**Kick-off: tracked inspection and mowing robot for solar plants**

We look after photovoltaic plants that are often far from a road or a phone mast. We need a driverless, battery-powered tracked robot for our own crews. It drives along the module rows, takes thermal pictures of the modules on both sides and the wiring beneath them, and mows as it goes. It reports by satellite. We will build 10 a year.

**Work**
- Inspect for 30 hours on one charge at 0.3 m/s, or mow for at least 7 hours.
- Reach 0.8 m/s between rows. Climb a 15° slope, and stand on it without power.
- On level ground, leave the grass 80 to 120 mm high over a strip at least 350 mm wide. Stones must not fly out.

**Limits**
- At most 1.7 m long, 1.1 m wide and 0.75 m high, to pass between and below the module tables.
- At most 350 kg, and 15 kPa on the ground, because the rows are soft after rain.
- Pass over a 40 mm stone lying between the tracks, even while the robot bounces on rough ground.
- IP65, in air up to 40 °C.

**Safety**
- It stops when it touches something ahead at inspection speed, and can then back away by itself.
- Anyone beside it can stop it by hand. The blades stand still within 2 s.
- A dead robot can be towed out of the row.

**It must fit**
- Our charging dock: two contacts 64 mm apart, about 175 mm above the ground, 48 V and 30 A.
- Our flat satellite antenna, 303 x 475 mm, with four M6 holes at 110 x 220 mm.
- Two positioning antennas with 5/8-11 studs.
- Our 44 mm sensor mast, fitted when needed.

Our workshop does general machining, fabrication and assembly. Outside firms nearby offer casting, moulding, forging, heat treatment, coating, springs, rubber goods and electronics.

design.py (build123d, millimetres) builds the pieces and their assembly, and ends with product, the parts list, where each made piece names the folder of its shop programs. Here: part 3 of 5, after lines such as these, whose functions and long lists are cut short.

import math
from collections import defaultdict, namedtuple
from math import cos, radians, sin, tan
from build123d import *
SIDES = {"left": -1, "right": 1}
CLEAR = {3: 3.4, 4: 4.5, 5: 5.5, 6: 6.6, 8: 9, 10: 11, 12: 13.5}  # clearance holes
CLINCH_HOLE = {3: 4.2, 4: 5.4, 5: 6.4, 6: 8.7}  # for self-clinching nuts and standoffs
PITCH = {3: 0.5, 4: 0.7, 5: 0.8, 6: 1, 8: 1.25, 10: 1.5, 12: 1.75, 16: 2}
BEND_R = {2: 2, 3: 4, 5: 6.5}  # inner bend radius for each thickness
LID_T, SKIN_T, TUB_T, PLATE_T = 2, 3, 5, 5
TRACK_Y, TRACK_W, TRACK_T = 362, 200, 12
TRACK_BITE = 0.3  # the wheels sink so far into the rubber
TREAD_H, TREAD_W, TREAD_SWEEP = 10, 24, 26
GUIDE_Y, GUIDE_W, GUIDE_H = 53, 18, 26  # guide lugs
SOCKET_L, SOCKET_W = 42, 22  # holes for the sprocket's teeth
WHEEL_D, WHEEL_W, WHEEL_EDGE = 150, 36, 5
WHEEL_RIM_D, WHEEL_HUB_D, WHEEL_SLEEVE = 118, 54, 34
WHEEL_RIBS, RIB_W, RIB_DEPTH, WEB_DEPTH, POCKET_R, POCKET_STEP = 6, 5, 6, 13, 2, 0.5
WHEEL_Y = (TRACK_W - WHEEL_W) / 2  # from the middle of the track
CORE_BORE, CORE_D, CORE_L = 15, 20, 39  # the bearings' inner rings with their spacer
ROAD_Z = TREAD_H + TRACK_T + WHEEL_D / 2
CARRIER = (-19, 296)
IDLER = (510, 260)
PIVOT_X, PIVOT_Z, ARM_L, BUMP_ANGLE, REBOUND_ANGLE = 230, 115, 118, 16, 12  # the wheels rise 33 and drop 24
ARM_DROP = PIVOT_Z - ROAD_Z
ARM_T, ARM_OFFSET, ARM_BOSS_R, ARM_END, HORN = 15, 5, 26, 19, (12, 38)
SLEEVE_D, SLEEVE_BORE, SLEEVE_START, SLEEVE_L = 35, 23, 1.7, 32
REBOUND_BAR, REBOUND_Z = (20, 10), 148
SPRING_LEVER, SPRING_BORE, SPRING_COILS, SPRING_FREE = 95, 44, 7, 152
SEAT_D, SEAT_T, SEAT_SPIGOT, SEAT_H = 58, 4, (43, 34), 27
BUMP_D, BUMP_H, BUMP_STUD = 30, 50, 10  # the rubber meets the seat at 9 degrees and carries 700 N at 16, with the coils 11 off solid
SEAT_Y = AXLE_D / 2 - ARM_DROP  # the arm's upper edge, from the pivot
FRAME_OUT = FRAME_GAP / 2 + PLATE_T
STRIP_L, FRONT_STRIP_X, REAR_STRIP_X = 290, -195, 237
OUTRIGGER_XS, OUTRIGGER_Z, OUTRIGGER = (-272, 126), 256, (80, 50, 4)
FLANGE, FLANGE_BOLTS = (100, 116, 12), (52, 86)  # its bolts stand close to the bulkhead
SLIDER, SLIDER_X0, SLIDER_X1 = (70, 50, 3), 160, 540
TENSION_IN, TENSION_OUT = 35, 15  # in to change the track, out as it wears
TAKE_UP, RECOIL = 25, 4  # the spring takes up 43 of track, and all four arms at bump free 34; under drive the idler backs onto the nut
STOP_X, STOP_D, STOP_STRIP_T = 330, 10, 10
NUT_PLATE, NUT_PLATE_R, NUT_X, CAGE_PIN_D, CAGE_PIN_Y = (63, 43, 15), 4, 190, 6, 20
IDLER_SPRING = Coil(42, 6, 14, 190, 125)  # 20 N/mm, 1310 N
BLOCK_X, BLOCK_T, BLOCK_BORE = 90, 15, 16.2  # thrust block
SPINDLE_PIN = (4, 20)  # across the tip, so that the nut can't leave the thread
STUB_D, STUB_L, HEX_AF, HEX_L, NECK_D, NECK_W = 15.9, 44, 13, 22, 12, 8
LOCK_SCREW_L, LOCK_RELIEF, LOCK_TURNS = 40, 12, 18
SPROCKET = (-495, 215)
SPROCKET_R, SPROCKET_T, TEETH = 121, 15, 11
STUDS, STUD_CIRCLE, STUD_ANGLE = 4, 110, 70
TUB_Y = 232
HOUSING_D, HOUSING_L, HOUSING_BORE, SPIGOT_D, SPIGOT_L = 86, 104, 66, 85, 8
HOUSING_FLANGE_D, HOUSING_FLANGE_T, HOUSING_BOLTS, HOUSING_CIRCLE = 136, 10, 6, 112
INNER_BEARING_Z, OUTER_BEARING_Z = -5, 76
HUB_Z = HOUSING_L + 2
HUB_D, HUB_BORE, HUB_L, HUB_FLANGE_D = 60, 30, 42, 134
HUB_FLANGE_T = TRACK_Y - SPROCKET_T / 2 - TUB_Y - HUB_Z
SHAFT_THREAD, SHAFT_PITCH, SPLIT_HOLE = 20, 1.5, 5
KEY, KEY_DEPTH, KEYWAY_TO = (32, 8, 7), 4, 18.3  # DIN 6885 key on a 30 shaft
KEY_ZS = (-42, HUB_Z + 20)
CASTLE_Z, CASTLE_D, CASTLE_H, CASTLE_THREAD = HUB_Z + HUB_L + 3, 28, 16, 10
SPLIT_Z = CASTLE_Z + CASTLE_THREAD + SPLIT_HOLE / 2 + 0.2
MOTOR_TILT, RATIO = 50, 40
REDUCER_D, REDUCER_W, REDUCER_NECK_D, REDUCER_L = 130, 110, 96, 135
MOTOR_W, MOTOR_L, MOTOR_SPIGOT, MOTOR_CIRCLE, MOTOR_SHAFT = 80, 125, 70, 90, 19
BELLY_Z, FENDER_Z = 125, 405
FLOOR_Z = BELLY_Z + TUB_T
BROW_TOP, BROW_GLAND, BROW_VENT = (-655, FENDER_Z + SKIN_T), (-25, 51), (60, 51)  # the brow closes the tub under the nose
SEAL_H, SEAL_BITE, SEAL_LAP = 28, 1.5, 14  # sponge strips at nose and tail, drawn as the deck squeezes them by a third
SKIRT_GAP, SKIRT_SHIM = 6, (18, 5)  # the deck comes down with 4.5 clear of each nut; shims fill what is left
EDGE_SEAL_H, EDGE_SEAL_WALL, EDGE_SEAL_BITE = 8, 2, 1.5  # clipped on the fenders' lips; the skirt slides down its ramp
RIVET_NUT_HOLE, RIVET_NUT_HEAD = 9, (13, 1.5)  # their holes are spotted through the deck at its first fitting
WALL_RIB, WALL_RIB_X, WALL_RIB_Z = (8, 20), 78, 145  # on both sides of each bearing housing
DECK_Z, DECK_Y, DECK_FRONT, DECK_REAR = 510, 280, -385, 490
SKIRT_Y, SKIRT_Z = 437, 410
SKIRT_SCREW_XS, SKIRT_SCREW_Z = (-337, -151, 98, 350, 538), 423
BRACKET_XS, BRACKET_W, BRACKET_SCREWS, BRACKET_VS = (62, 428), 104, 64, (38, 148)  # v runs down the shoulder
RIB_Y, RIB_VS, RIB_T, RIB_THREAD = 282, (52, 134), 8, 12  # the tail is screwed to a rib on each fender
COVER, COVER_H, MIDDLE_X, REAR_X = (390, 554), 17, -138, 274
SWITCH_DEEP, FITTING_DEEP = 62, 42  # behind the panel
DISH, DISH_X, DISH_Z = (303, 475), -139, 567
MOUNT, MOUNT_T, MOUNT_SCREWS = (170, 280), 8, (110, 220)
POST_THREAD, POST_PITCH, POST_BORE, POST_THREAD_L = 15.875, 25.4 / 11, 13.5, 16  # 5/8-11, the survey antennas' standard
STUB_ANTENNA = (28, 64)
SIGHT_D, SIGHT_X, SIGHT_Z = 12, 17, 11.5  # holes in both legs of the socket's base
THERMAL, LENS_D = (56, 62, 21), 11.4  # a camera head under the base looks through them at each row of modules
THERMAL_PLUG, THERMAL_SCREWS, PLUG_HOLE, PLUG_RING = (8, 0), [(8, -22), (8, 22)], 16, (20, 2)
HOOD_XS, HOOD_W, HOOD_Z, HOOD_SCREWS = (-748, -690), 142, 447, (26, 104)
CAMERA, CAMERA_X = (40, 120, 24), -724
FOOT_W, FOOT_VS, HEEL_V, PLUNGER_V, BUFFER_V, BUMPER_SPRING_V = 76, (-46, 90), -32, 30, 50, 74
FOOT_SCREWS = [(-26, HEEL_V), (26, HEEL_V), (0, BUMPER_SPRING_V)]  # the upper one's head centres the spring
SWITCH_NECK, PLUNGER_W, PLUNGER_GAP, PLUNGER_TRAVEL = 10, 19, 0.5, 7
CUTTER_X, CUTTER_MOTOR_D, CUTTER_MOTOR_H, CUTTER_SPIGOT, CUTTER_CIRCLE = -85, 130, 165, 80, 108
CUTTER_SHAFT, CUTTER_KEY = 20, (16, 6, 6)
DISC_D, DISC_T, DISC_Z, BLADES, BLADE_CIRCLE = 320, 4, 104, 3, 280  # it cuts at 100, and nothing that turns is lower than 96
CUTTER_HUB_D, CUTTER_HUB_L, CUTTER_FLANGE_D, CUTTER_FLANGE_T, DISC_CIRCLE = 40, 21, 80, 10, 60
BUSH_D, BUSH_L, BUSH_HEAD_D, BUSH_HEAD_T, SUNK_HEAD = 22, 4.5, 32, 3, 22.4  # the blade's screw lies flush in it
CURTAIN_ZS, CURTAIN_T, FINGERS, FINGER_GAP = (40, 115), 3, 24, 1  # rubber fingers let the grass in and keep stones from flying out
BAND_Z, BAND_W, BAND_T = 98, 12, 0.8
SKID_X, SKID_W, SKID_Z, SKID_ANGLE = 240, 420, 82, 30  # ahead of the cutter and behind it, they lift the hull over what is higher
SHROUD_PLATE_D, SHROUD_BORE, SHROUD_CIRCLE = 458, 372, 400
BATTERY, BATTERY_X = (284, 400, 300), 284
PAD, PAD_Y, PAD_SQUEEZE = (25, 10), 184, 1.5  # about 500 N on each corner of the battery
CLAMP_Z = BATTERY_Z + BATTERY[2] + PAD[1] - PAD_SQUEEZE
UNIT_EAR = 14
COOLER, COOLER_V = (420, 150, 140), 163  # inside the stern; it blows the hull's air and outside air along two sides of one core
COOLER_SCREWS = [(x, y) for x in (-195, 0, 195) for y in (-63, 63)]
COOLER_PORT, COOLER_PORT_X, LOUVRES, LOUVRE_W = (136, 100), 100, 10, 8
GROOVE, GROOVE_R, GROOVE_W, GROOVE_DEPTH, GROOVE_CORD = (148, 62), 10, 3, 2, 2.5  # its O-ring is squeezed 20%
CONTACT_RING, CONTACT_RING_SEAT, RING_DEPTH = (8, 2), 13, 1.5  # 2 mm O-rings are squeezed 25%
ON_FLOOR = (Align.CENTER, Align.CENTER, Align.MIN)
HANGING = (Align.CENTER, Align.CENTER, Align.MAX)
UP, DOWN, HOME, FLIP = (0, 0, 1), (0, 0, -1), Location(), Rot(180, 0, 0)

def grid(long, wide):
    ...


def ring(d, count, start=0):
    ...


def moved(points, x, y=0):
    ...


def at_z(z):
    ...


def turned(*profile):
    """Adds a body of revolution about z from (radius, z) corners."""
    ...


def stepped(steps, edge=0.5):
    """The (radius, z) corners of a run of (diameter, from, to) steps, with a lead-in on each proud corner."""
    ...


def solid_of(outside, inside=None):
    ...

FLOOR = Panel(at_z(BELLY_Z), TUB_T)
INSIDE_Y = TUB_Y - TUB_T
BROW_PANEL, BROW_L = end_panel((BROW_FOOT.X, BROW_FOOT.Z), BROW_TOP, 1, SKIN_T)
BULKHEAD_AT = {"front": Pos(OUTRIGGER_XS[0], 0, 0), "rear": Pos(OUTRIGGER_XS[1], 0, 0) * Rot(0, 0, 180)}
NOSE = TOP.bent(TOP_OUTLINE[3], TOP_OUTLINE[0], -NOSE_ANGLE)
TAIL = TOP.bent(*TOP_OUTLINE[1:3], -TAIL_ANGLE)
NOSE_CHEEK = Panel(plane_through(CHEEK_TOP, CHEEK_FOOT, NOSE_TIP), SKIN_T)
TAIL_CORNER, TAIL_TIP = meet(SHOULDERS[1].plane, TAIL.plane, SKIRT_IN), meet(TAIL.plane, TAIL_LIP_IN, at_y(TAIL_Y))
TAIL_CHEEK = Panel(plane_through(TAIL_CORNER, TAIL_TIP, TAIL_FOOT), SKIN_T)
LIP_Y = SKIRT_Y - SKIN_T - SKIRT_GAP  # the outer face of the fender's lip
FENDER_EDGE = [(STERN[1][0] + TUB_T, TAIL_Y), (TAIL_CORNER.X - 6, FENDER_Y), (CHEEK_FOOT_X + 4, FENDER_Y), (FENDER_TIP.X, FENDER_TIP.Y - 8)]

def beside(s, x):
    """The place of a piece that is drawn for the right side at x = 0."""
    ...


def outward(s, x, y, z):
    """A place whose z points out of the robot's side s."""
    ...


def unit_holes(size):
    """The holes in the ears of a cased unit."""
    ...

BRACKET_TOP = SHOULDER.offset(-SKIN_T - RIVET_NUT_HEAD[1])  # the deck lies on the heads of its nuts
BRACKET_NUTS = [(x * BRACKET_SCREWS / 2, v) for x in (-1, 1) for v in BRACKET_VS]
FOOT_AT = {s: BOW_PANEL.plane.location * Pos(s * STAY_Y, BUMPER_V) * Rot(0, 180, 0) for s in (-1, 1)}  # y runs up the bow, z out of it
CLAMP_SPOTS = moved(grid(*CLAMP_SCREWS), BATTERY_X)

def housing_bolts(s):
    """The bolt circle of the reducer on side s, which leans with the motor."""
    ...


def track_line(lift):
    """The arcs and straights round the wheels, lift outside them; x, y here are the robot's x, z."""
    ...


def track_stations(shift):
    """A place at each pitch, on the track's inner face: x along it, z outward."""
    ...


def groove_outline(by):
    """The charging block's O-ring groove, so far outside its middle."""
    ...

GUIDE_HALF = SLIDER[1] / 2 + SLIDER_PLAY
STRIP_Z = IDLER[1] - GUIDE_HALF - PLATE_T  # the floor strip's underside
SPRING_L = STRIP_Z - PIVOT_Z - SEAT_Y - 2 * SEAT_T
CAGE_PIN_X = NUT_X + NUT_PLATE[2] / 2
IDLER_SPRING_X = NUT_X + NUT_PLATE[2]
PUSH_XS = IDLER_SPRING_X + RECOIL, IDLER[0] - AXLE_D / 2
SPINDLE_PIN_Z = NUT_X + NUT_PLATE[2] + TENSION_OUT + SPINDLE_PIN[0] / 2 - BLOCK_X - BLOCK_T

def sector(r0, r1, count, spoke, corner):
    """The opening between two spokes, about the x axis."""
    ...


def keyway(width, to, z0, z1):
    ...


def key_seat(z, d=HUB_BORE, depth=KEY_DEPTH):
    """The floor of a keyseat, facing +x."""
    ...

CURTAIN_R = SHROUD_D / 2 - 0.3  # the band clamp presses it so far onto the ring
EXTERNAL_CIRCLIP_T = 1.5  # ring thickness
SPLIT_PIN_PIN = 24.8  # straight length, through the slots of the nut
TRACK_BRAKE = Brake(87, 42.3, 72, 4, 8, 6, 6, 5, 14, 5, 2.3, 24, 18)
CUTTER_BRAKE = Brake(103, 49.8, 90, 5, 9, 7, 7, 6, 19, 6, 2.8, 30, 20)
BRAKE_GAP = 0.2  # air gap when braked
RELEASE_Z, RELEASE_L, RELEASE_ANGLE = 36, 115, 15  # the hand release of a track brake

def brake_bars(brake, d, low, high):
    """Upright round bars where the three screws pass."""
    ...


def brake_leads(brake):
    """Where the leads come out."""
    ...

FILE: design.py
def make_brake_body(brake):
    low = brake.flange + brake.disc + brake.plate + BRAKE_GAP
    with BuildPart() as body:
        with Locations((0, 0, low)):
            Cylinder(brake.d / 2, brake.length - low, align=ON_FLOOR)
        chamfer(body.edges().group_by(Axis.Z)[-1], 0.01 * brake.d)
        with Locations((0, 0, brake.length)):
            Cylinder(brake.circle * 0.36, 1.6, mode=Mode.SUBTRACT)  # shallow recess on the back
        add(brake_bars(brake, brake.sleeve, 0, low + 1))
        Cylinder(brake.d / 2, brake.flange, align=ON_FLOOR)
        Hole(brake.hub / 2 + 0.5)
        add(brake_bars(brake, brake.screw + 0.3, 0, brake.length), mode=Mode.SUBTRACT)
        with Locations(brake_leads(brake)):
            Box(4.2, 2.6, 6, mode=Mode.SUBTRACT)
        if brake is TRACK_BRAKE:
            with Locations(*[Pos(0, 0, RELEASE_Z) * Rot(0, 90 * way, 0) * Pos(0, 0, brake.d / 2 - 2) for way in (-1, 1)]):  # the hand release's pivots
                Cylinder(2.5, 8, align=ON_FLOOR)
    return body.part


def make_brake_plate(brake):
    low = brake.flange + brake.disc
    with BuildPart() as plate:
        with Locations((0, 0, low)):
            Cylinder(brake.d / 2 - 0.5, brake.plate, align=ON_FLOOR)
        Hole(brake.hub / 2 + 0.5)
        add(brake_bars(brake, brake.sleeve + 0.4, low, low + brake.plate), mode=Mode.SUBTRACT)  # it slides on the sleeves
    return plate.part


def make_brake_disc(brake):
    with BuildPart() as rotor:
        with Locations((0, 0, brake.flange)):
            Cylinder((brake.circle - brake.sleeve) / 2 - 1, brake.disc, align=ON_FLOOR)
            Cylinder(brake.hub / 2, brake.hub_length, align=ON_FLOOR)
            Box(brake.key, brake.bore / 2 + brake.keyway, brake.hub_length, align=(Align.CENTER, Align.MIN, Align.MIN), mode=Mode.SUBTRACT)
        Hole(brake.bore / 2)
    return rotor.part


def make_brake_lever():
    """A yoke round the brake, with a handle. It latches when it is pulled back, and holds the brake open."""
    r = TRACK_BRAKE.d / 2
    with BuildPart() as lever:
        with BuildSketch(at_z(RELEASE_Z)):
            with BuildLine():
                yoke = FilletPolyline((-r - 2, 6), (-r - 2, -r - 5), (r + 2, -r - 5), (r + 2, 6), radius=r - 4)
                offset(yoke, 1.5)
            make_face()
        extrude(amount=5, both=True)
        with Locations(Pos(0, -r - 5, RELEASE_Z) * Rot(90, 0, 0)):
            Cylinder(4, RELEASE_L - r - 5, align=ON_FLOOR)
        with Locations(Pos(0, -RELEASE_L, RELEASE_Z) * Rot(90, 0, 0)):
            Cylinder(8, 30, align=HANGING)
        with Locations(Pos(0, 0, RELEASE_Z) * Rot(0, 90, 0)):
            Hole(2.55)
    return lever.part


# ---------------------------------------------------------------- bought: tracks and wheels

def make_track():
    tread = [(-TREAD_W / 2, TRACK_T - 3), (TREAD_W / 2, TRACK_T - 3), (TREAD_W / 2 - 5, TRACK_T + TREAD_H), (5 - TREAD_W / 2, TRACK_T + TREAD_H)]
    edge, bow = TRACK_W / 2, TREAD_SWEEP / 4
    with BuildPart() as link:  # one pitch: a tread bar in a shallow zigzag, ribs on both edges, two guide lugs
        loft([Face(Wire.make_polygon([(x + dx, y, z) for x, z in tread])) for y, dx in ((-edge, 0), (-edge * 0.6, -bow), (0, bow), (edge * 0.6, -bow), (edge, 0))], ruled=True)
        with Locations((0, 0, 2)):
            with GridLocations(7, TRACK_W - 2, 3, 2):
                Box(3, 4, TRACK_T - 2, align=ON_FLOOR)
        for y in (-GUIDE_Y, GUIDE_Y):
            extrude(Face(Wire.make_polygon([(x, y, z) for x, z in ((-13, 3), (13, 3), (6, -GUIDE_H), (-6, -GUIDE_H))])), GUIDE_W / 2, both=True)
    with BuildPart() as track:
        extrude(Face(Wire(track_line(TRACK_T)), [Wire(track_line(-TRACK_BITE))]), TRACK_W / 2, both=True)
        with Locations(*track_stations(0)):
            add(link.part)
        with Locations(*track_stations(0.5)):
            Box(SOCKET_L, SOCKET_W, 2 * (TRACK_T + TREAD_H), mode=Mode.SUBTRACT)
    return track.part


def make_wheel():
    pocket = sector(WHEEL_HUB_D / 2 + POCKET_STEP, WHEEL_RIM_D / 2 - POCKET_STEP, WHEEL_RIBS, RIB_W, POCKET_R)
    with BuildPart() as wheel:
        Cylinder(WHEEL_D / 2, WHEEL_W)
        fillet(wheel.edges().filter_by(GeomType.CIRCLE), WHEEL_EDGE)
        Hole(WHEEL_SLEEVE / 2)
        for face in (at_z(WHEEL_W / 2), Plane((0, 0, -WHEEL_W / 2), x_dir=(1, 0, 0), z_dir=(0, 0, -1))):
            with BuildSketch(face):
                Circle(WHEEL_RIM_D / 2)
                Circle(WHEEL_HUB_D / 2, mode=Mode.SUBTRACT)
            extrude(amount=-RIB_DEPTH, mode=Mode.SUBTRACT)
            with BuildSketch(face):
                with PolarLocations(0, WHEEL_RIBS, 180 / WHEEL_RIBS):
                    add(pocket)
            extrude(amount=-WEB_DEPTH, mode=Mode.SUBTRACT)
    return wheel.part


def make_wheel_sleeve():
    """With the bearings' outer rings and their seals."""
    with BuildPart() as sleeve:
        Cylinder(WHEEL_SLEEVE / 2, WHEEL_W)
        Hole(CORE_D / 2 + 0.1)
    return sleeve.part


def make_wheel_core():
    with BuildPart() as core:
        Cylinder(CORE_D / 2, CORE_L)
        Hole(CORE_BORE / 2)
    return core.part


# ---------------------------------------------------------------- bought: screws, nuts, bearings

CAP_HEAD = {3: (5.5, 2.5), 4: (7, 3), 5: (8.5, 4), 6: (10, 5), 8: (13, 6), 10: (16, 8)}  # ISO 4762: diameter, key
HEXAGON = {6: (10, 4, 5.2), 8: (13, 5.3, 6.8), 10: (16, 6.4, 8.4), 12: (18, 7.5, 10.8)}  # across flats, bolt head, nut
BUTTON_HEAD = {3: (5.7, 1.65, 2), 8: (14, 4.4, 5)}  # ISO 7380: diameter, height, key
CLINCH = {4: (7.9, 2), 5: (8.7, 2), 6: (11, 4)}  # diameter, height
BLIND = {5: (10.3, 7.5), 6: (13.4, 9)}  # closed clinch nuts: height, depth of the hole
WASHERS = {6: (6.4, 12, 1.6), 8: (8.4, 16, 1.6), 10: (10.5, 20, 2), 12: (13, 24, 2.5), 20: (21, 37, 3)}  # ISO 7089


def hexagon(af, z0, z1):
    with BuildSketch(at_z(z0)) as flats:
        RegularPolygon(af / 2, 6, major_radius=False)
    extrude(flats.sketch, z1 - z0)


def shank(d, length):
    turned((0, 0), (0, -length), (d / 2 - 0.4, -length), (d / 2, 0.4 - length), (d / 2, 0))


def make_cap_screw(d, length):
    head, key = CAP_HEAD[d]
    with BuildPart() as screw:
        shank(d, length)
        turned((0, 0), (head / 2, 0), (head / 2, 0.9 * d), (head / 2 - 0.1 * d, d), (0, d))
        with BuildSketch(at_z(d)):
            RegularPolygon(key / 2, 6, major_radius=False)
        extrude(amount=-0.55 * d, mode=Mode.SUBTRACT)
    return screw.part


def make_button_screw(d, length):
    head, high, key = BUTTON_HEAD[d]
    with BuildPart() as screw:
        shank(d, length)
        turned((0, 0), (head / 2, 0), (head / 2, 0.15 * high), (0.45 * head, 0.4 * high), (0.22 * head, high), (0, high))
        with BuildSketch(at_z(high)):
            RegularPolygon(key / 2, 6, major_radius=False)
        extrude(amount=-0.65 * high, mode=Mode.SUBTRACT)
    return screw.part


def make_sunk_screw(d, length):
    with BuildPart() as screw:
        shank(d, length)
        turned((0, 0), (SUNK_HEAD / 2, 0), (0, -SUNK_HEAD / 2))
        with BuildSketch():
            RegularPolygon(0.3 * d, 6, major_radius=False)
        extrude(amount=-0.4 * d, mode=Mode.SUBTRACT)
    return screw.part


def make_dowel(d, length):
    with BuildPart() as dowel:
        solid_of(stepped([(d, 0, length)], 0.1 * d))
    return dowel.part


def make_hex_bolt(d, length):
    with BuildPart() as bolt:
        shank(d, length)
        hexagon(HEXAGON[d][0], 0, HEXAGON[d][1])
    return bolt.part


def make_nut(d, af, height, collar=0):
    with BuildPart() as nut:
        hexagon(af, 0, height)
        if collar:
            turned((0, height), (0.47 * af, height), (0.4 * af, height + collar), (0, height + collar))
        Hole(d / 2)
    return nut.part


def make_lock_nut(d):
    return make_nut(d, HEXAGON[d][0], HEXAGON[d][2], 0.3 * d)


def make_dome_nut():
    with BuildPart() as nut:
        hexagon(18, 0, 9.6)
        Cylinder(8.5, 15.5, align=ON_FLOOR)
        with Locations((0, 0, 15.5)):
            Sphere(8.5, arc_size1=0, align=(Align.CENTER, Align.CENTER, Align.MIN))
        Cylinder(6, 14.4, align=ON_FLOOR, mode=Mode.SUBTRACT)
    return nut.part


def make_castle_nut():
    with BuildPart() as nut:
        hexagon(30, 0, CASTLE_THREAD)
        Cylinder(CASTLE_D / 2, CASTLE_H, align=ON_FLOOR)
        Hole(SHAFT_THREAD / 2)
        with Locations((0, 0, CASTLE_THREAD)):
            with PolarLocations(SHAFT_THREAD / 2, 6):
                Box(12, SPLIT_HOLE + 0.5, CASTLE_H, align=ON_FLOOR, mode=Mode.SUBTRACT)
    return nut.part

def make_ring(bore, outside, height):
    with BuildPart() as part:
        Cylinder(outside / 2, height, align=ON_FLOOR)
        Hole(bore / 2)
    return part.part


def make_clinch_nut(d):
    with BuildPart() as nut:
        Cylinder(CLINCH[d][0] / 2, CLINCH[d][1], align=ON_FLOOR)
        Cylinder(CLINCH_HOLE[d] / 2, 0.9, align=HANGING)
        Hole(d / 2)
    return nut.part


def make_blind_nut(d):
    with BuildPart() as nut:
        Cylinder(CLINCH[d][0] / 2, BLIND[d][0], align=ON_FLOOR)
        Cylinder(CLINCH_HOLE[d] / 2, 0.9, align=HANGING)
        with Locations((0, 0, BLIND[d][1])):
            Cylinder(d / 2, BLIND[d][0], align=HANGING, mode=Mode.SUBTRACT)
    return nut.part


def make_rivet_nut():
    """As it is set: its neck has folded to a collar behind the sheet."""
    (head, high), r = RIVET_NUT_HEAD, RIVET_NUT_HOLE / 2
    with BuildPart() as nut:
        turned((3.6, high), (head / 2, high), (head / 2, 0), (r, 0), (r, -SKIN_T), (6, -SKIN_T), (6, -4.6), (r, -4.6), (r, -15.5), (0, -15.5), (0, -14), (3, -14), (3, -4.7), (3.6, -4.7))
    return nut.part


def make_skirt_shim():
    (wide, above), below = SKIRT_SHIM, SKIRT_SCREW_Z - SKIRT_Z
    with BuildPart() as shim:
        with BuildSketch():
            Polygon((-wide / 2, -below), (wide / 2, -below), (wide / 2, above), (-wide / 2, above), align=None)
            with Locations((0, above)):
                SlotCenterToCenter(2 * above, CLEAR[6], rotation=90, mode=Mode.SUBTRACT)
        extrude(amount=SKIRT_GAP - RIVET_NUT_HEAD[1])
    return shim.part


def make_edge_seal():
    """Its section is drawn from the outer top edge of the lip."""
    wall, low, tip = EDGE_SEAL_WALL, -EDGE_SEAL_H, SKIRT_GAP + EDGE_SEAL_BITE
    with BuildPart() as seal:
        with BuildSketch():
            Polygon((-SKIN_T - wall, low), (0.1 - SKIN_T, low), (0.1 - SKIN_T, 0), (-0.1, 0), (-0.1, low), (tip, low), (tip, low + 3), (wall, wall), (-SKIN_T - wall, wall), align=None)
        extrude(amount=(FENDER_EDGE[1][0] - FENDER_EDGE[2][0]) / 2, both=True)
    return seal.part


def make_band_clamp():
    r = CURTAIN_R + CURTAIN_T - 0.3  # drawn into the rubber
    with BuildPart() as band:
        Cylinder(r + BAND_T, BAND_W, align=ON_FLOOR)
        with Locations((0, r, 0)):
            Box(22, 11, BAND_W, align=(Align.CENTER, Align.MIN, Align.MIN))  # the worm's housing
        Hole(r)
    return band.part


def make_o_ring(bore, cord):
    with BuildPart() as o_ring:
        Torus((bore + cord) / 2, cord / 2)
    return o_ring.part


def make_block_ring():
    """As it lies in the charging block's groove."""
    path = groove_outline(0).wire()
    with BuildPart() as o_ring:
        with BuildSketch(Plane(path @ 0, z_dir=path % 0)):
            Circle(GROOVE_CORD / 2)
        sweep(path=path)
    return o_ring.part


def make_rubber_pad():
    with BuildPart() as pad:
        turned((0, 0), (PAD[0] / 2, 0), (PAD[0] / 2 - 2, -PAD[1]), (0, -PAD[1]))
    return pad.part


def make_vent():
    with BuildPart() as vent:
        hexagon(17, 0, 3)
        turned((0, -10), (6, -10), (6, 4), (8, 4), (8, 7), (7, 8), (0, 8))
        Cylinder(3, 10, align=HANGING, mode=Mode.SUBTRACT)
    return vent.part


def make_rivet():
    with BuildPart() as rivet:
        turned((0, 1.8), (1.6, 1.3), (2.6, 0), (1.5, 0), (1.5, -3), (2.6, -3), (1.6, -4.3), (0, -4.8))
    return rivet.part


def make_key(long, wide, high):
    with BuildPart() as key:
        with BuildSketch():
            SlotOverall(long, wide)
        extrude(amount=high)
    return key.part


def make_gland():
    """Its body passes a plug of 15 mm; the split insert goes round the lead afterwards."""
    with BuildPart() as gland:
        hexagon(24, 0, 5)
        turned((0, -9), (10, -9), (10, 7), (12, 7), (12, 17), (9, 23), (0, 23))
        Hole(4.5 / 2)
        with Locations((0, 0, -9)):
            Cylinder(15 / 2, 18, align=ON_FLOOR, mode=Mode.SUBTRACT)
    return gland.part


def make_grommet(hole, bore, wall):
    """A flange in front of the wall, a lip behind it."""
    r = hole / 2
    with BuildPart() as grommet:
        turned((bore / 2, 2), (r + 1.5, 2), (r + 2, 1.5), (r + 2, 0), (r, 0), (r, -wall), (r + 0.6, -wall), (r - 0.5, -wall - 2), (bore / 2, -wall - 2))
    return grommet.part


def hull_seal(outline, *walls):
    """A strip on the tub's rim, as the deck's faces trim it. outline: its right half."""
    with BuildPart() as seal:
        with BuildSketch(at_z(FENDER_Z + SKIN_T - SEAL_BITE)):
            Polygon(*outline, align=None)
        extrude(amount=SEAL_H, dir=UP)
        for wall in walls:
            split(bisect_by=wall, keep=Keep.BOTTOM)
        mirror(about=Plane.XZ)
    return seal.part


def make_nose_seal():
    (x0, y0), (x1, y1), front = FENDER_EDGE[3], FENDER_EDGE[2], BROW_TOP[0] - 8
    back = front + 20
    inner = y0 + (y1 - y0) * (back - x0) / (x1 - x0) - SEAL_LAP
    return hull_seal([(front, 0), (back, 0), (back, inner), (x1, y1 - SEAL_LAP), (x1, SKIRT_Y - SKIN_T), (front, SKIRT_Y - SKIN_T)], NOSE.plane, NOSE_CHEEK.plane)


def make_tail_seal():
    (x0, y0), (x1, y1), back = FENDER_EDGE[0], FENDER_EDGE[1], TAIL_TIP.X - BEND_R[SKIN_T]
    return hull_seal([(x0 - SEAL_LAP, 0), (back, 0), (back, SKIRT_Y - SKIN_T), (x1, SKIRT_Y - SKIN_T), (x1, y1 - 2 * SEAL_LAP), (x0 - SEAL_LAP, y0 - 6)], TAIL.plane, TAIL_CHEEK.plane)


def make_bump_stop():
    with BuildPart() as stop:
        shank(8, BUMP_STUD)
        Cylinder(BUMP_D / 2, BUMP_H, align=ON_FLOOR)
        chamfer(stop.edges().sort_by(Axis.Z)[-1], 1)
    return stop.part



REDUCER_BOLTS = [(y, z) for z, y in ring(HOUSING_CIRCLE, HOUSING_BOLTS, 30)]
MOTOR_BOLTS, BRAKE_BOLTS = ring(MOTOR_CIRCLE, 4, 45), ring(TRACK_BRAKE.circle, 3)
MOTOR_SOCKETS = [Pos(-MOTOR_W / 2 - 10, 0, z) * Rot(0, -90, 0) for z in (55, 100)]  # power, encoder
CUTTER_SOCKET = Pos(CUTTER_MOTOR_D / 2 + 8, 0, CUTTER_MOTOR_H - 35) * Rot(0, 90, 0)
CUTTER_SHOULDER = DISC_Z + CUTTER_HUB_L - FLOOR_Z
CUTTER_KEY_Z, CUTTER_END = CUTTER_SHOULDER - CUTTER_HUB_L / 2 + 0.5, CUTTER_SHOULDER - CUTTER_HUB_L + 1
CUTTER_BRAKE_BOLTS = ring(CUTTER_BRAKE.circle, 3, 90)
CUTTER_BRAKE_AT = Pos(CUTTER_X, 0, FLOOR_Z + CUTTER_MOTOR_H)


def make_reducer_case():
    with BuildPart() as case:
        Cylinder(REDUCER_D / 2, REDUCER_W, rotation=(0, 90, 0))
        Cylinder(REDUCER_NECK_D / 2, REDUCER_L, align=ON_FLOOR)
        with Locations((0, 0, REDUCER_L)):
            Box(REDUCER_NECK_D + 2, REDUCER_NECK_D + 2, 20, align=HANGING)
            Hole(MOTOR_SPIGOT / 2, 4)
            Hole(30.4 / 2, 20)
            with Locations(*MOTOR_BOLTS):
                Hole(6 / 2, 16)
        with Locations((0, 0, REDUCER_D / 2)):
            Cylinder(34.4 / 2, REDUCER_L - 20 - REDUCER_D / 2, align=ON_FLOOR, mode=Mode.SUBTRACT)
        Cylinder(20.4 / 2, REDUCER_L, align=ON_FLOOR, mode=Mode.SUBTRACT)
        with Locations(Pos(REDUCER_W / 2, 0, 0) * Rot(0, 90, 0)):
            Hole(SPIGOT_D / 2 + 0.05, 4)
            Hole(46 / 2, 7)
        with Locations(Pos(-1.5, 0, 0) * Rot(0, 90, 0)):
            Cylinder(50.4 / 2, REDUCER_W - 11, mode=Mode.SUBTRACT)
        with Locations(*[Pos(REDUCER_W / 2, y, z) * Rot(0, 90, 0) for y, z in REDUCER_BOLTS]):
            Hole(8 / 2, 20)
    return case.part


def make_reducer_output():
    with BuildPart() as hollow:
        with Locations((0, 0, -1.5)):
            Cylinder(50 / 2, REDUCER_W - 11.4)
        Hole(HUB_BORE / 2)
        keyway(KEY[1], KEYWAY_TO, -REDUCER_W / 2, REDUCER_W / 2)
    return hollow.part


def make_reducer_input():
    with BuildPart() as sleeve:
        solid_of(stepped([(20, 26, REDUCER_D / 2 + 0.2), (34, REDUCER_D / 2 + 0.2, REDUCER_L - 20.2), (30, REDUCER_L - 20.2, REDUCER_L - 5)]))
        with Locations((0, 0, REDUCER_L)):
            Hole(MOTOR_SHAFT / 2, 42)
        keyway(6, MOTOR_SHAFT / 2 + 2.8, REDUCER_L - 42, REDUCER_L)
    return sleeve.part


def make_motor_stator():
    with BuildPart() as stator:
        with BuildSketch():
            RectangleRounded(MOTOR_W, MOTOR_W, 4)
        extrude(amount=MOTOR_L)
        Cylinder(MOTOR_SPIGOT / 2, 3, align=HANGING)
        with Locations(*[(x, y, 8) for x, y in grid(MOTOR_W, MOTOR_W)]):
            Box(29, 29, MOTOR_L, align=ON_FLOOR, mode=Mode.SUBTRACT)
        with Locations(*MOTOR_BOLTS):
            Hole(CLEAR[6] / 2)
        with Locations(*[(x, y, MOTOR_L) for x, y in BRAKE_BOLTS]):
            Cylinder(6, 14, align=HANGING)
            Hole(4 / 2, 12)
        with Locations(*MOTOR_SOCKETS):
            Cylinder(10, 12, align=HANGING)
        Hole(20.4 / 2)
        with Locations((0, 0, MOTOR_L / 2)):
            Cylinder(41 / 2, MOTOR_L - 39.6, mode=Mode.SUBTRACT)
    return stator.part


def make_motor_rotor():
    with BuildPart() as rotor:
        solid_of(stepped([(MOTOR_SHAFT, -38, -2), (20, -2, 20), (40, 20, MOTOR_L - 20), (20, MOTOR_L - 20, MOTOR_L), (TRACK_BRAKE.bore, MOTOR_L, MOTOR_L + 28)]))
        with Locations((0, 0, -22)):
            Box(MOTOR_SHAFT / 2 + 2.5, 6, 25, align=(Align.MIN, Align.CENTER, Align.CENTER))  # its keys
        with Locations((0, 0, MOTOR_L + 15)):
            Box(TRACK_BRAKE.bore / 2 + 2, TRACK_BRAKE.key, 16, align=(Align.MIN, Align.CENTER, Align.CENTER))
    return rotor.part


def make_cutter_stator():
    with BuildPart() as stator:
        solid_of(stepped([(CUTTER_SPIGOT, -3, 0), (CUTTER_MOTOR_D, 0, 24), (CUTTER_MOTOR_D - 16, 24, CUTTER_MOTOR_H)], 1))
        with Locations((0, 0, 24)):
            with PolarLocations(CUTTER_MOTOR_D / 2 - 5, 16):
                Box(10, 3, CUTTER_MOTOR_H - 34, align=ON_FLOOR)
        with Locations(CUTTER_SOCKET):
            Cylinder(12, 20, align=HANGING)
        with Locations(*[Pos(*p) * FLIP for p in ring(CUTTER_CIRCLE, 4, 45)]):
            Hole(8 / 2, 18)
        with Locations(*[(*p, CUTTER_MOTOR_H) for p in CUTTER_BRAKE_BOLTS]):
            Hole(CUTTER_BRAKE.screw / 2, 14)
        Hole(26.3 / 2)
        with Locations((0, 0, 24.8)):
            Cylinder(61 / 2, CUTTER_MOTOR_H - 49.6, align=ON_FLOOR, mode=Mode.SUBTRACT)
    return stator.part


def make_cutter_rotor():
    with BuildPart() as rotor:
        solid_of(stepped([(CUTTER_SHAFT, CUTTER_END, CUTTER_SHOULDER), (26, CUTTER_SHOULDER, 25), (60, 25, CUTTER_MOTOR_H - 25),
                          (26, CUTTER_MOTOR_H - 25, CUTTER_MOTOR_H), (CUTTER_BRAKE.bore, CUTTER_MOTOR_H, CUTTER_MOTOR_H + 30)]))
        with Locations((0, 0, CUTTER_MOTOR_H + 17)):  # the brake's key
            Box(CUTTER_BRAKE.key, CUTTER_BRAKE.bore / 2 + 2.5, 18, align=(Align.CENTER, Align.MIN, Align.CENTER))
        with Locations(Pos(0, 0, CUTTER_END) * FLIP):
            Hole(8 / 2, 22)
        with BuildSketch(key_seat(CUTTER_KEY_Z, CUTTER_SHAFT, 3.5)):
            SlotOverall(*CUTTER_KEY[:2])
        extrude(amount=4, mode=Mode.SUBTRACT)
    return rotor.part


# ---------------------------------------------------------------- bought: electrics

PORT_H = 8
BATTERY_PORTS = {"plus": (55, 30), "minus": (-55, 110), "charge": (55, -110), "data": (-55, -110)}  # 47 clear of the clamp bars
COOLER_SOCKET = Pos(-150, COOLER[1] / 2 + PORT_H, 105) * Rot(-90, 0, 0)
SWITCH_BODY, SONAR_NOSE, SONAR_DEEP, LUG_T, LUG_BARREL, LUG_L = (30, 30, 40), 10, 45, 1, 6.7, 27


def port_spots(size, count):
    return [(size[0] * ((k + 0.5) / count - 0.5), 0) for k in range(count)]


def make_cased_unit(size, ports, fins=False):
    """A case on a base with ears, and a row of keyed sockets on top."""
    with BuildPart() as unit:
        Box(size[0] + 2 * UNIT_EAR, size[1], 3, align=ON_FLOOR)
        with BuildSketch():
            RectangleRounded(*size[:2], 4)
        extrude(amount=size[2])
        with Locations(*unit_holes(size)):
            Hole(CLEAR[4] / 2)
        with Locations(*[(x, y, size[2]) for x, y in port_spots(size, ports)]):
            Box(min(size[0] / ports - 3, 20), 16, PORT_H, align=ON_FLOOR)
        if fins:
            with Locations(*[(0, s * y, size[2]) for s in (-1, 1) for y in range(18, size[1] // 2 - 6, 8)]):
                Box(size[0], 4, 8, align=HANGING, mode=Mode.SUBTRACT)
    return unit.part


def make_battery():
    with BuildPart() as battery:
        with BuildSketch():
            RectangleRounded(*BATTERY[:2], 8)
        extrude(amount=BATTERY[2])
        with Locations(*[(x, y, BATTERY[2]) for x, y in BATTERY_PORTS.values()]):
            Cylinder(12, PORT_H, align=ON_FLOOR)
        with Locations(*[(0, s * 165, BATTERY[2]) for s in (-1, 1)]):  # lifting handles
            Box(130, 14, 32, align=ON_FLOOR)
            Box(110, 14, 24, align=ON_FLOOR, mode=Mode.SUBTRACT)
    return battery.part


def make_terminal_boot():
    with BuildPart() as boot:
        turned((11.8, 0), (16, 0), (16, PORT_H + 2), (8, PORT_H + 7), (5.8, PORT_H + 7), (5.8, PORT_H + 2), (11.8, PORT_H + 2))
    return boot.part


def make_cable_lug():
    with BuildPart() as lug:
        Cylinder(15 / 2, LUG_T, align=ON_FLOOR)
        Box(LUG_L / 2 + 1, 4.8, LUG_T, align=(Align.MIN, Align.CENTER, Align.MIN))
        with Locations(Pos(LUG_L, 0, LUG_BARREL / 2) * Rot(0, 90, 0)):
            Cylinder(LUG_BARREL / 2, LUG_L / 2, align=HANGING)
        Hole(8.4 / 2)
    return lug.part


def make_cooler():
    with BuildPart() as cooler:
        Box(*COOLER, align=ON_FLOOR)
        fillet(cooler.edges().filter_by(Axis.Z), 4)
        with GridLocations(2 * COOLER_PORT_X, 0, 2, 1):  # outside air, in and out
            Box(*COOLER_PORT, 12, align=ON_FLOOR, mode=Mode.SUBTRACT)
        with Locations(*[Pos(*p) * FLIP for p in COOLER_SCREWS]):
            Hole(5 / 2, 10)
        with Locations(*[(x, COOLER[1] / 2, COOLER[2] / 2) for x in (-60, 110)]):  # the hull's air, in and out
            with GridLocations(12, 0, 9, 1):
                Box(7, 8, 100, mode=Mode.SUBTRACT)
        with Locations(COOLER_SOCKET):
            Cylinder(7, PORT_H, align=HANGING)
    return cooler.part


def make_bumper_switch():
    with BuildPart() as switch:
        Box(*SWITCH_BODY, align=HANGING)
        Cylinder(12 / 2, TUB_T + SWITCH_NECK, align=ON_FLOOR)
        with Locations((0, 0, TUB_T + SWITCH_NECK)):
            Hole(7.1 / 2, TUB_T + SWITCH_NECK + PLUNGER_TRAVEL)
    return switch.part


def make_switch_plunger():
    with BuildPart() as plunger:
        Cylinder(7 / 2, TUB_T + PLUNGER_W, align=ON_FLOOR)
        fillet(plunger.edges().sort_by(Axis.Z)[-1], 2.5)
    return plunger.part


def make_sonar():
    with BuildPart() as sonar:
        hexagon(24, 0, 4)
        turned((0, -SONAR_DEEP), (9, -SONAR_DEEP), (9, SONAR_NOSE), (7, SONAR_NOSE), (7, SONAR_NOSE - 0.5), (0, SONAR_NOSE - 0.5))
    return sonar.part


def make_satellite_antenna():
    height = DISH_Z - DECK_Z - COVER_H - MOUNT_T
    with BuildPart() as dish:
        for z, shrink, r in ((0, 0.66, 60), (0.4 * height, 0.87, 45), (height - 8, 0.98, 18)):
            with BuildSketch(at_z(z)):
                RectangleRounded(DISH[0] * shrink, DISH[1] * shrink, r)
        loft()
        with BuildSketch(at_z(height - 8)):
            RectangleRounded(*DISH, 16)
        extrude(amount=8)
        chamfer(dish.faces().sort_by(Axis.Z)[-1].edges(), 1.5)
        with Locations(*[Pos(*p) * FLIP for p in grid(*MOUNT_SCREWS)]):
            Hole(6 / 2, 13)
        Cylinder(10, PORT_H, align=HANGING)  # its socket
    return dish.part


def make_stub_antenna():
    with BuildPart() as stub:
        Cylinder(STUB_ANTENNA[0] / 2, STUB_ANTENNA[1], align=ON_FLOOR)
        fillet(stub.edges().sort_by(Axis.Z)[-1], 4)
        with Locations((0, 0, 18)):
            Torus(STUB_ANTENNA[0] / 2, 0.6, mode=Mode.SUBTRACT)
        Cylinder(POST_THREAD / 2, POST_THREAD_L - 4, align=HANGING)
    return stub.part


def make_thermal_camera(s):
    with BuildPart() as camera:
        Box(*THERMAL, align=ON_FLOOR)
        fillet(camera.edges().filter_by(Axis.Z), 3)
        with Locations(*[Pos(*p) * FLIP for p in THERMAL_SCREWS]):
            Hole(4 / 2, 10)
        with BuildSketch():  # the groove for its O-ring
            with Locations(THERMAL_PLUG):
                Circle(PLUG_RING[0] / 2 + 2.5)
                Circle(PLUG_RING[0] / 2 - 0.1, mode=Mode.SUBTRACT)
        extrude(amount=RING_DEPTH, mode=Mode.SUBTRACT)
        with Locations(Pos(*THERMAL_PLUG) * FLIP):  # its socket
            Hole(6, PORT_H)
        with Locations(*[outward(s, x, THERMAL[1] / 2, SIGHT_Z) for x in (-SIGHT_X, SIGHT_X)]):  # the thermal and the colour lens end flush with the base
            Cylinder(LENS_D / 2, LID_T + 0.5, align=ON_FLOOR)
    return camera.part


def make_obstacle_camera():
    with BuildPart() as camera:
        Box(*CAMERA, align=HANGING)
        with Locations(*grid(*HOOD_SCREWS)):
            Hole(4 / 2, 9)
        with Locations(*[Pos(-CAMERA[0] / 2, y, -CAMERA[2] / 2) * Rot(0, -90, 0) for y in (-38, 0, 38)]):
            Hole(6, 1.5)
    return camera.part


def make_isolator_switch():
    with BuildPart() as switch:
        turned((0, -SWITCH_DEEP), (15, -SWITCH_DEEP), (15, -16), (16, -16), (16, 0), (36, 0), (36, 12), (0, 12))
        for z, r in ((12, 35), (32, 32), (44, 20)):  # the knob
            with BuildSketch(at_z(z)):
                RegularPolygon(r, 10)
        loft(ruled=True)
    return switch.part


def make_panel_unit(d, high, sunk=0):
    """A push button or lamp for a 22 mm hole; sunk: how far its face lies inside its collar."""
    with BuildPart() as unit:
        turned((0, -FITTING_DEEP), (10, -FITTING_DEEP), (10, -14), (11, -14), (11, 0), (14.5, 0), (14.5, 6), (d / 2, 7), (d / 2, high - 2), (d / 2 - 2, high), (0, high))
        if sunk:
            with Locations((0, 0, high)):
                Hole(d / 2 - 3, sunk)
    return unit.part


# ---------------------------------------------------------------- where each copy goes, in the order of assembly
# Fixing screws without a lock nut go in with medium threadlocker, which also seals their threads
# Nuts and standoffs are clinched: the sheet flows into their undercut. Their join is called press
# Welded pieces are listed with their seams, but the beads are not drawn

PLACES, BODIES, JOINS = defaultdict(list), defaultdict(list, hull=[]), []
JOINTS, STOPS, FOLLOWERS, COUPLES, DRIVES, SPRINGS, BENDS, ROLLING = [], [], [], [], [], [], [], []


LIFT = [0, 0, 300]  # out of the open tub


def xyz(v):
    return [round(c, 4) for c in v]


def toward(at, way=UP):
    return xyz((at * Pos(*way)).position - at.position)


def copy_of(piece, at, body="hull"):
    PLACES[piece].append(at)
    BODIES[body].append(f"{piece}-{len(PLACES[piece])}")
    return BODIES[body][-1]


def join(how, copies, *others):
    JOINS.extend([copy, other, how] for copy in ([copies] if isinstance(copies, str) else copies) for other in others)


def bedded(flange, wall="Tub-1"):
    join("glue", flange, wall)  # flange sealant, which only keeps water out and parts when the screws are out


def joint(name, kind, on, at, axis, **more):
    JOINTS.append({"name": name, "type": kind, "on": on, "moves": name, "at": xyz(at), "axis": xyz(axis), **more})


def seated(spring, at, length, lower, upper):
    """A coil spring that stands at a place, between two bodies."""
    SPRINGS.append({"copy": spring, "from": [lower, xyz(at.position)], "to": [upper, xyz((at * Pos(0, 0, length)).position)]})


class Steps(list):
    """Steps of assembly. A copy comes from "way", in its own frame."""

    def each(self, piece, places, travel, way=UP, body="hull", then=()):
        """then: the further moves of its way out of the tub."""
        names, ways = [copy_of(piece, at, body) for at in places], defaultdict(list)
        for name, at in zip(names, places):
            ways[tuple(toward(at, way))].append(name)
        for direction, copies in ways.items():
            self.append({"put": copies, "path": [[c * travel for c in direction], *then]} if then else {"put": copies, "from": list(direction), "travel": travel})
        return names

    def put(self, piece, at, travel, way=UP, body="hull", then=()):
        return self.each(piece, [at], travel, way, body, then)[0]

    def unit(self, parts, way, travel):
        """The parts of one bought unit, as (piece, place, body)."""
        names = [copy_of(*part) for part in parts]
        self.append({"put": names, "from": xyz(way), "travel": travel})
        return names

    def group(self, name, steps, way, travel, **more):
        self.extend([{"group": name, "steps": steps}, {"put": ["@" + name], "from": xyz(way), "travel": travel, **more}])


def pattern(at, points, z=0, turn=HOME):
    return [at * Pos(x, y, z) * turn for x, y in points]


def build_tub(order):
    """TIG-welded from 5052 all round, then coated."""
    tub = order.put("Tub", HOME, 10)
    join("press", order.each("Blind nut M6", FLOOR.on(moved(ring(SHROUD_CIRCLE, 6, 30), CUTTER_X)), 300), tub)
    for which, at in BULKHEAD_AT.items():
        join("weld", order.put(f"{which.capitalize()} bulkhead", at, 300), tub)
    join("weld", [order.put("Bow plate", HOME, 150, (-1, 0, 0)), order.put("Stern plate", HOME, 100, (1, 0, 0))], tub)
    brow = order.put("Brow plate", HOME, 100)
    join("weld", brow, tub, "Bow plate-1")
    join("weld", order.put("Battery tray", Pos(BATTERY_X, 0, FLOOR_Z), 300), tub)
    join("weld", order.each("Skid", [Pos(CUTTER_X, 0, BELLY_Z) * Rot(0, 0, turn) * Pos(-SKID_X, 0, 0) for turn in (0, 180)], 20, DOWN), tub)
    for side, s in SIDES.items():
        ribs = order.each("Wall rib", [Pos(SPROCKET[0] + way * WALL_RIB_X, s * (TUB_Y + WALL_RIB[1] / 2), WALL_RIB_Z) for way in (-1, 1)], 20, (0, s, 0))
        steps = Steps()
        fender = steps.put(f"{side.capitalize()} fender", HOME, 10)
        join("weld", steps.each("Clamp post", [Pos(x, y, CLAMP_Z) for x, y in CLAMP_SPOTS if y * s > 0], 20), fender)
        brackets = steps.each("Shoulder bracket", [beside(s, x) for x in BRACKET_XS], 60)
        join("weld", [*brackets, steps.put("Tail rib", outward(-1, 0, -s * RIB_Y, 0), 30, (0, 1, 0))], fender)
        order.group(f"{side} fender", steps, UP, 50)
        join("weld", fender, tub)
        join("weld", ribs, tub, fender)
        join("stake", order.each("Rivet nut M6", [outward(s, x, LIP_Y, SKIRT_SCREW_Z) for x in SKIRT_SCREW_XS], 18), fender)
        for x, bracket in zip(BRACKET_XS, brackets):
            join("stake", order.each("Rivet nut M6", pattern(beside(s, x) * BRACKET_TOP.location, BRACKET_NUTS), 18), bracket)
    join("press", order.each("Blind nut M6", [at for foot in FOOT_AT.values() for at in pattern(foot, FOOT_SCREWS, -TUB_T, FLIP)], 30, then=[LIFT]), "Bow plate-1")
    order.each("Gland", BROW_PANEL.on([BROW_GLAND]), 30, then=[LIFT])
    order.each("Vent", BROW_PANEL.under([BROW_VENT]), 12)
    order.each("Gland nut", BROW_PANEL.under([BROW_GLAND]), 8)
    order.each("Thin nut M12", BROW_PANEL.on([BROW_VENT]), 30, then=[LIFT])
    for side, s in SIDES.items():
        at, plunger = bumper_switch_at(s), f"{side} bumper switch"
        parts = [copy_of("Bumper switch", at), copy_of("Switch plunger", at, plunger)]
        order.append({"put": parts, "path": [toward(at, (0, 0, -30)), [0, -s * 110, 0], [60, 0, 0], LIFT]})
        order.put("Thin nut M12", at * Pos(0, 0, TUB_T), 22)
        joint(plunger, "slide", "hull", at.position, toward(at), range=[-PLUNGER_TRAVEL, 0])


def bumper_switch_at(s):
    return FOOT_AT[s] * Pos(0, PLUNGER_V, -TUB_T)


def fit_wheel(order, name, s, centre, row, carrier):
    """One wheel on its axle; row is 1 outside the frame and -1 inside."""
    at = outward(s, centre[0], TRACK_Y + row * WHEEL_Y, centre[1]) * Rot(90 - 90 * row, 0, 0)
    wheel, _, _ = order.unit([("Wheel", at, name), ("Wheel sleeve", at, name), ("Wheel core", at, carrier)], toward(at), 65)
    order.put("Washer M12", at * Pos(0, 0, CORE_L / 2), 26, body=carrier)
    order.put("Lock nut M12", at * Pos(0, 0, CORE_L / 2 + WASHERS[12][2]), 26, body=carrier)
    joint(name, "hinge", carrier, at.position, (0, 1, 0))
    return wheel


def across_track(s, x, z, offset=0):
    """The place of a flat piece that lies along the track, offset outward from its middle."""
    return outward(-1, x, -s * (TRACK_Y + offset), z)


def along_slider(s, x):
    return Plane((x, s * TRACK_Y, IDLER[1]), x_dir=(0, 1, 0), z_dir=(1, 0, 0)).location


def build_suspension(frame, side, s, number, x, stops):
    """Two arms on one pin, each with its spring. Gives their wheel stations."""
    pivot, stations = across_track(s, x, PIVOT_Z), []
    for way in (-1, 1):
        n = number + (way + 1) // 2
        name, at, steps = f"{side} arm {n}", pivot * Rot(0, 90 - 90 * way, 0), Steps()
        hub, seat_at = at * Pos(0, 0, SLEEVE_START + SLEEVE_L / 2), Pos(x + way * SPRING_LEVER, s * TRACK_Y, PIVOT_Z + SEAT_Y) * Rot(0, 0, 90 + 90 * way)
        arm = steps.put("Swing arm", at * Pos(0, 0, ARM_OFFSET), 10, body=name)
        sleeve, axle = steps.put("Arm sleeve", hub, 20, body=name), steps.put("Axle", at * Pos(ARM_L, -ARM_DROP), 60, (0, 1, 0), name)
        seat = steps.put("Spring seat", seat_at, 40, body=name)
        join("weld", [sleeve, axle, seat], arm)
        join("press", steps.each("Pivot bush", [hub * turn * Pos(0, 0, SLEEVE_L / 2) for turn in (HOME, FLIP)], 18, body=name), sleeve)
        bump = frame.put("Bump stop", seat_at * Pos(0, 0, SPRING_L + 2 * SEAT_T - SEAT_H) * FLIP, 100)
        seated(frame.put("Rear spring" if n == 4 else "Arm spring", seat_at * Pos(0, 0, SEAT_T), 150, DOWN), seat_at * Pos(0, 0, SEAT_T), SPRING_L, name, "hull")
        frame.group(name, steps, DOWN, 80)
        joint(name, "hinge", "hull", pivot.position, (0, -way, 0), range=[-REBOUND_ANGLE, BUMP_ANGLE])
        STOPS.extend([{"joint": name, "at": -REBOUND_ANGLE, "between": [arm, stops]}, {"joint": name, "at": BUMP_ANGLE, "between": [seat, bump]}])
        BENDS.append([bump, seat])
        stations.append((f"road wheel {n}", (x + way * ARM_L, ROAD_Z), name))
    pin = outward(s, x, TRACK_Y, PIVOT_Z)
    frame.put("Pivot pin", pin, 80, DOWN)
    frame.put("Cap screw M10x20", pin * Pos(0, 0, FRAME_OUT), 22)
    return stations


def build_tensioner(frame, side, s):
    """The slider with the idler's axle, and inside it the spring, caged between the spindle's nut and a push tube. Gives the slider's body."""
    name, nut_name, spindle_name, lock_name, steps = f"{side} tensioner", f"{side} tension nut", f"{side} spindle", f"{side} spindle lock", Steps()
    tube = steps.put("Slider tube", along_slider(s, SLIDER_X0), 10, body=name)
    axle = steps.put("Axle", outward(s, IDLER[0], TRACK_Y, IDLER[1]), 165, body=name)
    join("weld", axle, tube)
    pusher = Steps()
    push = pusher.put("Push tube", along_slider(s, PUSH_XS[0]), 10, body=name)
    join("weld", pusher.put("Push collar", along_slider(s, IDLER_SPRING_X + IDLER_SPRING.fitted), 135, DOWN, name), push)
    steps.group(f"{side} push tube", pusher, (-1, 0, 0), 345)
    join("weld", push, axle)  # through the slider's open rear end
    seated(steps.put("Idler spring", along_slider(s, IDLER_SPRING_X), 175, DOWN), along_slider(s, IDLER_SPRING_X), IDLER_SPRING.fitted, nut_name, name)
    screw, spindle_at = Steps(), along_slider(s, BLOCK_X + BLOCK_T)
    spindle = screw.put("Tension spindle", spindle_at, 10, body=spindle_name)
    nut = screw.put("Slider nut", along_slider(s, NUT_X), 45, body=nut_name)
    tip = screw.put("Spindle pin", spindle_at * Pos(-SPINDLE_PIN[1] / 2, 0, SPINDLE_PIN_Z) * Rot(0, 90, 0), 22, body=spindle_name)
    join("press", tip, spindle)
    steps.group(f"{side} spindle", screw, (-1, 0, 0), 75)
    pin = steps.put("Cage pin", along_slider(s, CAGE_PIN_X) * Pos(CAGE_PIN_Y, -SLIDER[1] / 2, 0) * Rot(-90, 0, 0), 52, body=nut_name)
    join("press", pin, nut)
    frame.group(name, steps, (1, 0, 0), 350)
    stop_at = Pos(STOP_X, s * TRACK_Y, IDLER[1] + GUIDE_HALF + STOP_STRIP_T)
    frame.put("Washer M10", stop_at, 25)
    stop = frame.put("Cap screw M10x16", stop_at * Pos(0, 0, WASHERS[10][2]), 25)
    lock_at = outward(s, BLOCK_X + BLOCK_T / 2, TRACK_Y + NECK_D / 2 + LOCK_SCREW_L, IDLER[1])
    lock = frame.put("Spindle lock screw", lock_at, 42, body=lock_name)
    back, turn = TENSION_IN + TAKE_UP, 360 / PITCH[16]  # as the nut backs off, the spring first stretches to the end of its cage
    joint(lock_name, "screw", "hull", lock_at.position, (0, s, 0), pitch=PITCH[6], range=[0, 360 * LOCK_TURNS], comes_out=True)
    joint(spindle_name, "hinge", "hull", along_slider(s, BLOCK_X).position, (1, 0, 0), range=[-TENSION_OUT * turn, back * turn], after={lock_name: 360}, holds_by=[lock, spindle])
    joint(nut_name, "slide", "hull", along_slider(s, NUT_X).position, (1, 0, 0), range=[-back, TENSION_OUT])
    joint(name, "slide", nut_name, along_slider(s, SLIDER_X0).position, (1, 0, 0), range=[-RECOIL, TAKE_UP])
    COUPLES.append({"follows": nut_name, "drive": spindle_name, "ratio": -1 / turn, "between": [nut, spindle]})
    STOPS.extend([{"joint": nut_name, "at": -back, "between": [tube, stop]}, {"joint": nut_name, "at": TENSION_OUT, "between": [nut, tip]}])
    STOPS.extend([{"joint": name, "at": -RECOIL, "between": [push, nut]}, {"joint": name, "at": TAKE_UP, "between": [tube, pin]}])
    return name

def build_frame(order, side, s):
    """A MAG-welded side frame with its arms, tensioner and inner wheels. Gives its wheel stations."""
    frame, flat, pivots = Steps(), lambda x, z: Pos(x, s * TRACK_Y, z), (-PIVOT_X, PIVOT_X)
    floor = frame.put("Floor strip", flat(0, STRIP_Z), 10)
    join("weld", frame.each("Spring seat", [flat(x + way * SPRING_LEVER, STRIP_Z) * FLIP for x in pivots for way in (-1, 1)], 20), floor)
    block = frame.put("Thrust block", along_slider(s, BLOCK_X) * Rot(0, 0, 90 - 90 * s), 60, (0, s, 0))
    inner = frame.put("Inner side plate", across_track(s, 0, 0, PLATE_T / 2 - FRAME_OUT), 30, (0, 0, s))
    bars = frame.each("Rebound bar", [across_track(s, x, REBOUND_Z) for x in pivots], 30, (0, 0, -s))
    axle = frame.put("Axle", outward(s, CARRIER[0], TRACK_Y, CARRIER[1]), 100)
    outer = frame.put("Outer side plate", across_track(s, 0, 0, FRAME_OUT - PLATE_T / 2), 100, (0, 0, -s))
    strips = [frame.put(piece, flat(x, IDLER[1] + GUIDE_HALF), 30) for piece, x in (("Frame strip", FRONT_STRIP_X), ("Stop strip", REAR_STRIP_X))]
    join("weld", [floor, block, *bars, axle, *strips], inner, outer)
    for x in OUTRIGGER_XS:
        tube = frame.put("Outrigger tube", outward(s, x, TUB_Y + FLANGE[2], OUTRIGGER_Z), 30, DOWN)
        flange = frame.put("Outrigger flange", outward(s, x, TUB_Y, OUTRIGGER_Z), 30, DOWN)
        join("weld", [inner, flange], tube)
        bedded(flange)
    stations = [("carrier", CARRIER, "hull")]
    for number, x, bar in zip((1, 3), pivots, bars):
        stations += build_suspension(frame, side, s, number, x, bar)
    stations.append(("idler", IDLER, build_tensioner(frame, side, s)))
    wheels = [(f"{side} inner {what}", fit_wheel(frame, f"{side} inner {what}", s, centre, -1, carrier)) for what, centre, carrier in stations]
    order.group(f"{side} frame", frame, (0, s, 0), 300)
    for way in (-1, 1):
        bolts = [at for x in OUTRIGGER_XS for at in pattern(outward(s, x, INSIDE_Y, OUTRIGGER_Z) * FLIP, [p for p in grid(*FLANGE_BOLTS) if p[0] * way > 0])]
        order.each("Washer M10", bolts, 25, then=[[way * 30, 0, 0], LIFT])
        order.each("Frame bolt", [at * Pos(0, 0, WASHERS[10][2]) for at in bolts], 25, then=[[way * 30, 0, 0], LIFT])
    return stations, wheels


def reducer_at(s):
    return Plane((SPROCKET[0], s * (INSIDE_Y - REDUCER_W / 2), SPROCKET[1]), x_dir=(0, s, 0), z_dir=(cos(radians(MOTOR_TILT)), 0, sin(radians(MOTOR_TILT)))).location


def brake_at(s):
    return reducer_at(s) * Pos(0, 0, REDUCER_L + MOTOR_L) * Rot(0, 0, -90)


def build_drive(order, side, s):
    """Bearing housing, gear motor, hub, sprocket and track. Gives the last two."""
    name, rotor_name, out = f"{side} drive", f"{side} motor", (0, s, 0)
    wall = outward(s, SPROCKET[0], TUB_Y, SPROCKET[1])
    axis, steps = wall * Rot(0, 0, -s * STUD_ANGLE), Steps()
    bearing = lambda z, way: steps.unit([("Drive bearing outer ring", axis * Pos(0, 0, z), "hull"), ("Drive bearing inner ring", axis * Pos(0, 0, z), name)], toward(axis, way), 32)
    housing = steps.put("Bearing housing", wall * Rot(0, 0, 30 - s * MOTOR_TILT), 10)
    bedded(housing)
    rings = [bearing(OUTER_BEARING_Z, UP)]
    join("press", steps.put("Shaft seal", wall * Pos(0, 0, HOUSING_L) * FLIP, 10, DOWN), housing)
    shaft = steps.put("Drive shaft", axis, 180, body=name)
    steps.put("Shaft spacer", axis, 145, DOWN, name)
    rings.append(bearing(INNER_BEARING_Z, DOWN))
    steps[-1]["travel"] = 80
    JOINS.extend([ring_, seat, "press"] for pair in rings for ring_, seat in zip(pair, (housing, shaft)))
    join("snap", steps.put("Shaft circlip", axis * Pos(0, 0, INNER_BEARING_Z - EXTERNAL_CIRCLIP_T), 65, DOWN, name), shaft)
    steps.each("Shaft key", [axis * key_seat(z).location for z in KEY_ZS], 10, body=name)
    order.group(f"{side} bearing housing", steps, out, 80)

    at, steps = reducer_at(s), Steps()
    motor = at * Pos(0, 0, REDUCER_L)
    _, output, sleeve = steps.unit([("Reducer case", at, "hull"), ("Reducer output", axis * Pos(0, 0, -TUB_T - REDUCER_W / 2), name), ("Reducer input", at, rotor_name)], toward(at), 10)
    stator, rotor = steps.unit([("Motor stator", motor, "hull"), ("Motor rotor", motor, rotor_name)], toward(at), 45)
    steps.each("Cap screw M6x20", pattern(motor, MOTOR_BOLTS, 8), 22)
    lever_name, brake = f"{side} brake release", brake_at(s)
    body, _, _, lever = steps.unit([("Brake body", brake, "hull"), ("Brake plate", brake, "hull"), ("Brake disc", brake, rotor_name), ("Brake lever", brake, lever_name)], toward(at), 35)
    joint(lever_name, "hinge", "hull", (brake * Pos(0, 0, RELEASE_Z)).position, toward(brake, (-1, 0, 0)), range=[0, RELEASE_ANGLE], holds_by=[lever, body])
    steps.each("Cap screw M4x50", pattern(motor, BRAKE_BOLTS, MOTOR_L + TRACK_BRAKE.length), 52)
    order.extend([{"group": f"{side} gear motor", "steps": steps}, {"put": [f"@{side} gear motor"], "path": [[0, -s * 70, 0], [0, 0, 400]]}])
    order.each("Sealing screw M8x30", pattern(wall, housing_bolts(s), HOUSING_FLANGE_T), 32)

    hub, steps = axis * Pos(0, 0, HUB_Z), Steps()
    steps.put("Sprocket hub", hub, 10, body=name)
    steps.each("Hub bolt", pattern(hub, ring(STUD_CIRCLE, STUDS), 0, FLIP), 47, body=name)
    order.group(f"{side} hub", steps, out, 80)
    order.put("Washer M20", hub * Pos(0, 0, HUB_L), 30, body=name)
    order.put("Castle nut", axis * Pos(0, 0, CASTLE_Z), 25, body=name)
    order.put("Split pin", axis * Pos(SPLIT_PIN_PIN / 2, 0, SPLIT_Z) * Rot(0, 90, 0) * Rot(0, 0, 90), 45, body=name)
    steps = Steps()
    sprocket = steps.put("Sprocket", across_track(s, *SPROCKET) * Rot(0, 0, STUD_ANGLE), 10, body=name)
    track = copy_of("Track", across_track(s, 0, 0))
    steps.append({"put": [track], "in_place": "wound"})
    order.group(f"{side} track", steps, out, 260)  # it is endless: with the sprocket laid in it, it slides over the inner wheels while the idler is drawn in
    order.each("Dome nut", pattern(hub, ring(STUD_CIRCLE, STUDS), HUB_FLANGE_T + SPROCKET_T), 16, body=name)
    joint(name, "hinge", "hull", wall.position, (0, 1, 0))
    joint(rotor_name, "hinge", "hull", at.position, toward(at))
    COUPLES.append({"follows": rotor_name, "drive": name, "ratio": s * RATIO, "between": [sleeve, output], "unit": True})
    DRIVES.append({"joint": name, "by": [stator, rotor], "rated": 85, "peak": 170, "speed": 450, "brake": True})  # 2.4 N m x 40 x 0.9; 3000 rpm
    return sprocket, track


def build_track_unit(order, side, s):
    stations, wheels = build_frame(order, side, s)
    sprocket, track = build_drive(order, side, s)
    wheels += [(f"{side} outer {what}", fit_wheel(order, f"{side} outer {what}", s, centre, 1, carrier)) for what, centre, carrier in stations]
    for name, wheel in wheels:
        COUPLES.append({"follows": name, "drive": f"{side} drive", "between": [wheel, sprocket], "belt": track})
        if name.endswith("outer idler"):
            FOLLOWERS.append({"joint": f"{side} tensioner", "between": [wheel, track], "toward": 1})
        if name.endswith("outer road wheel 1"):
            ROLLING.append([name, wheel])
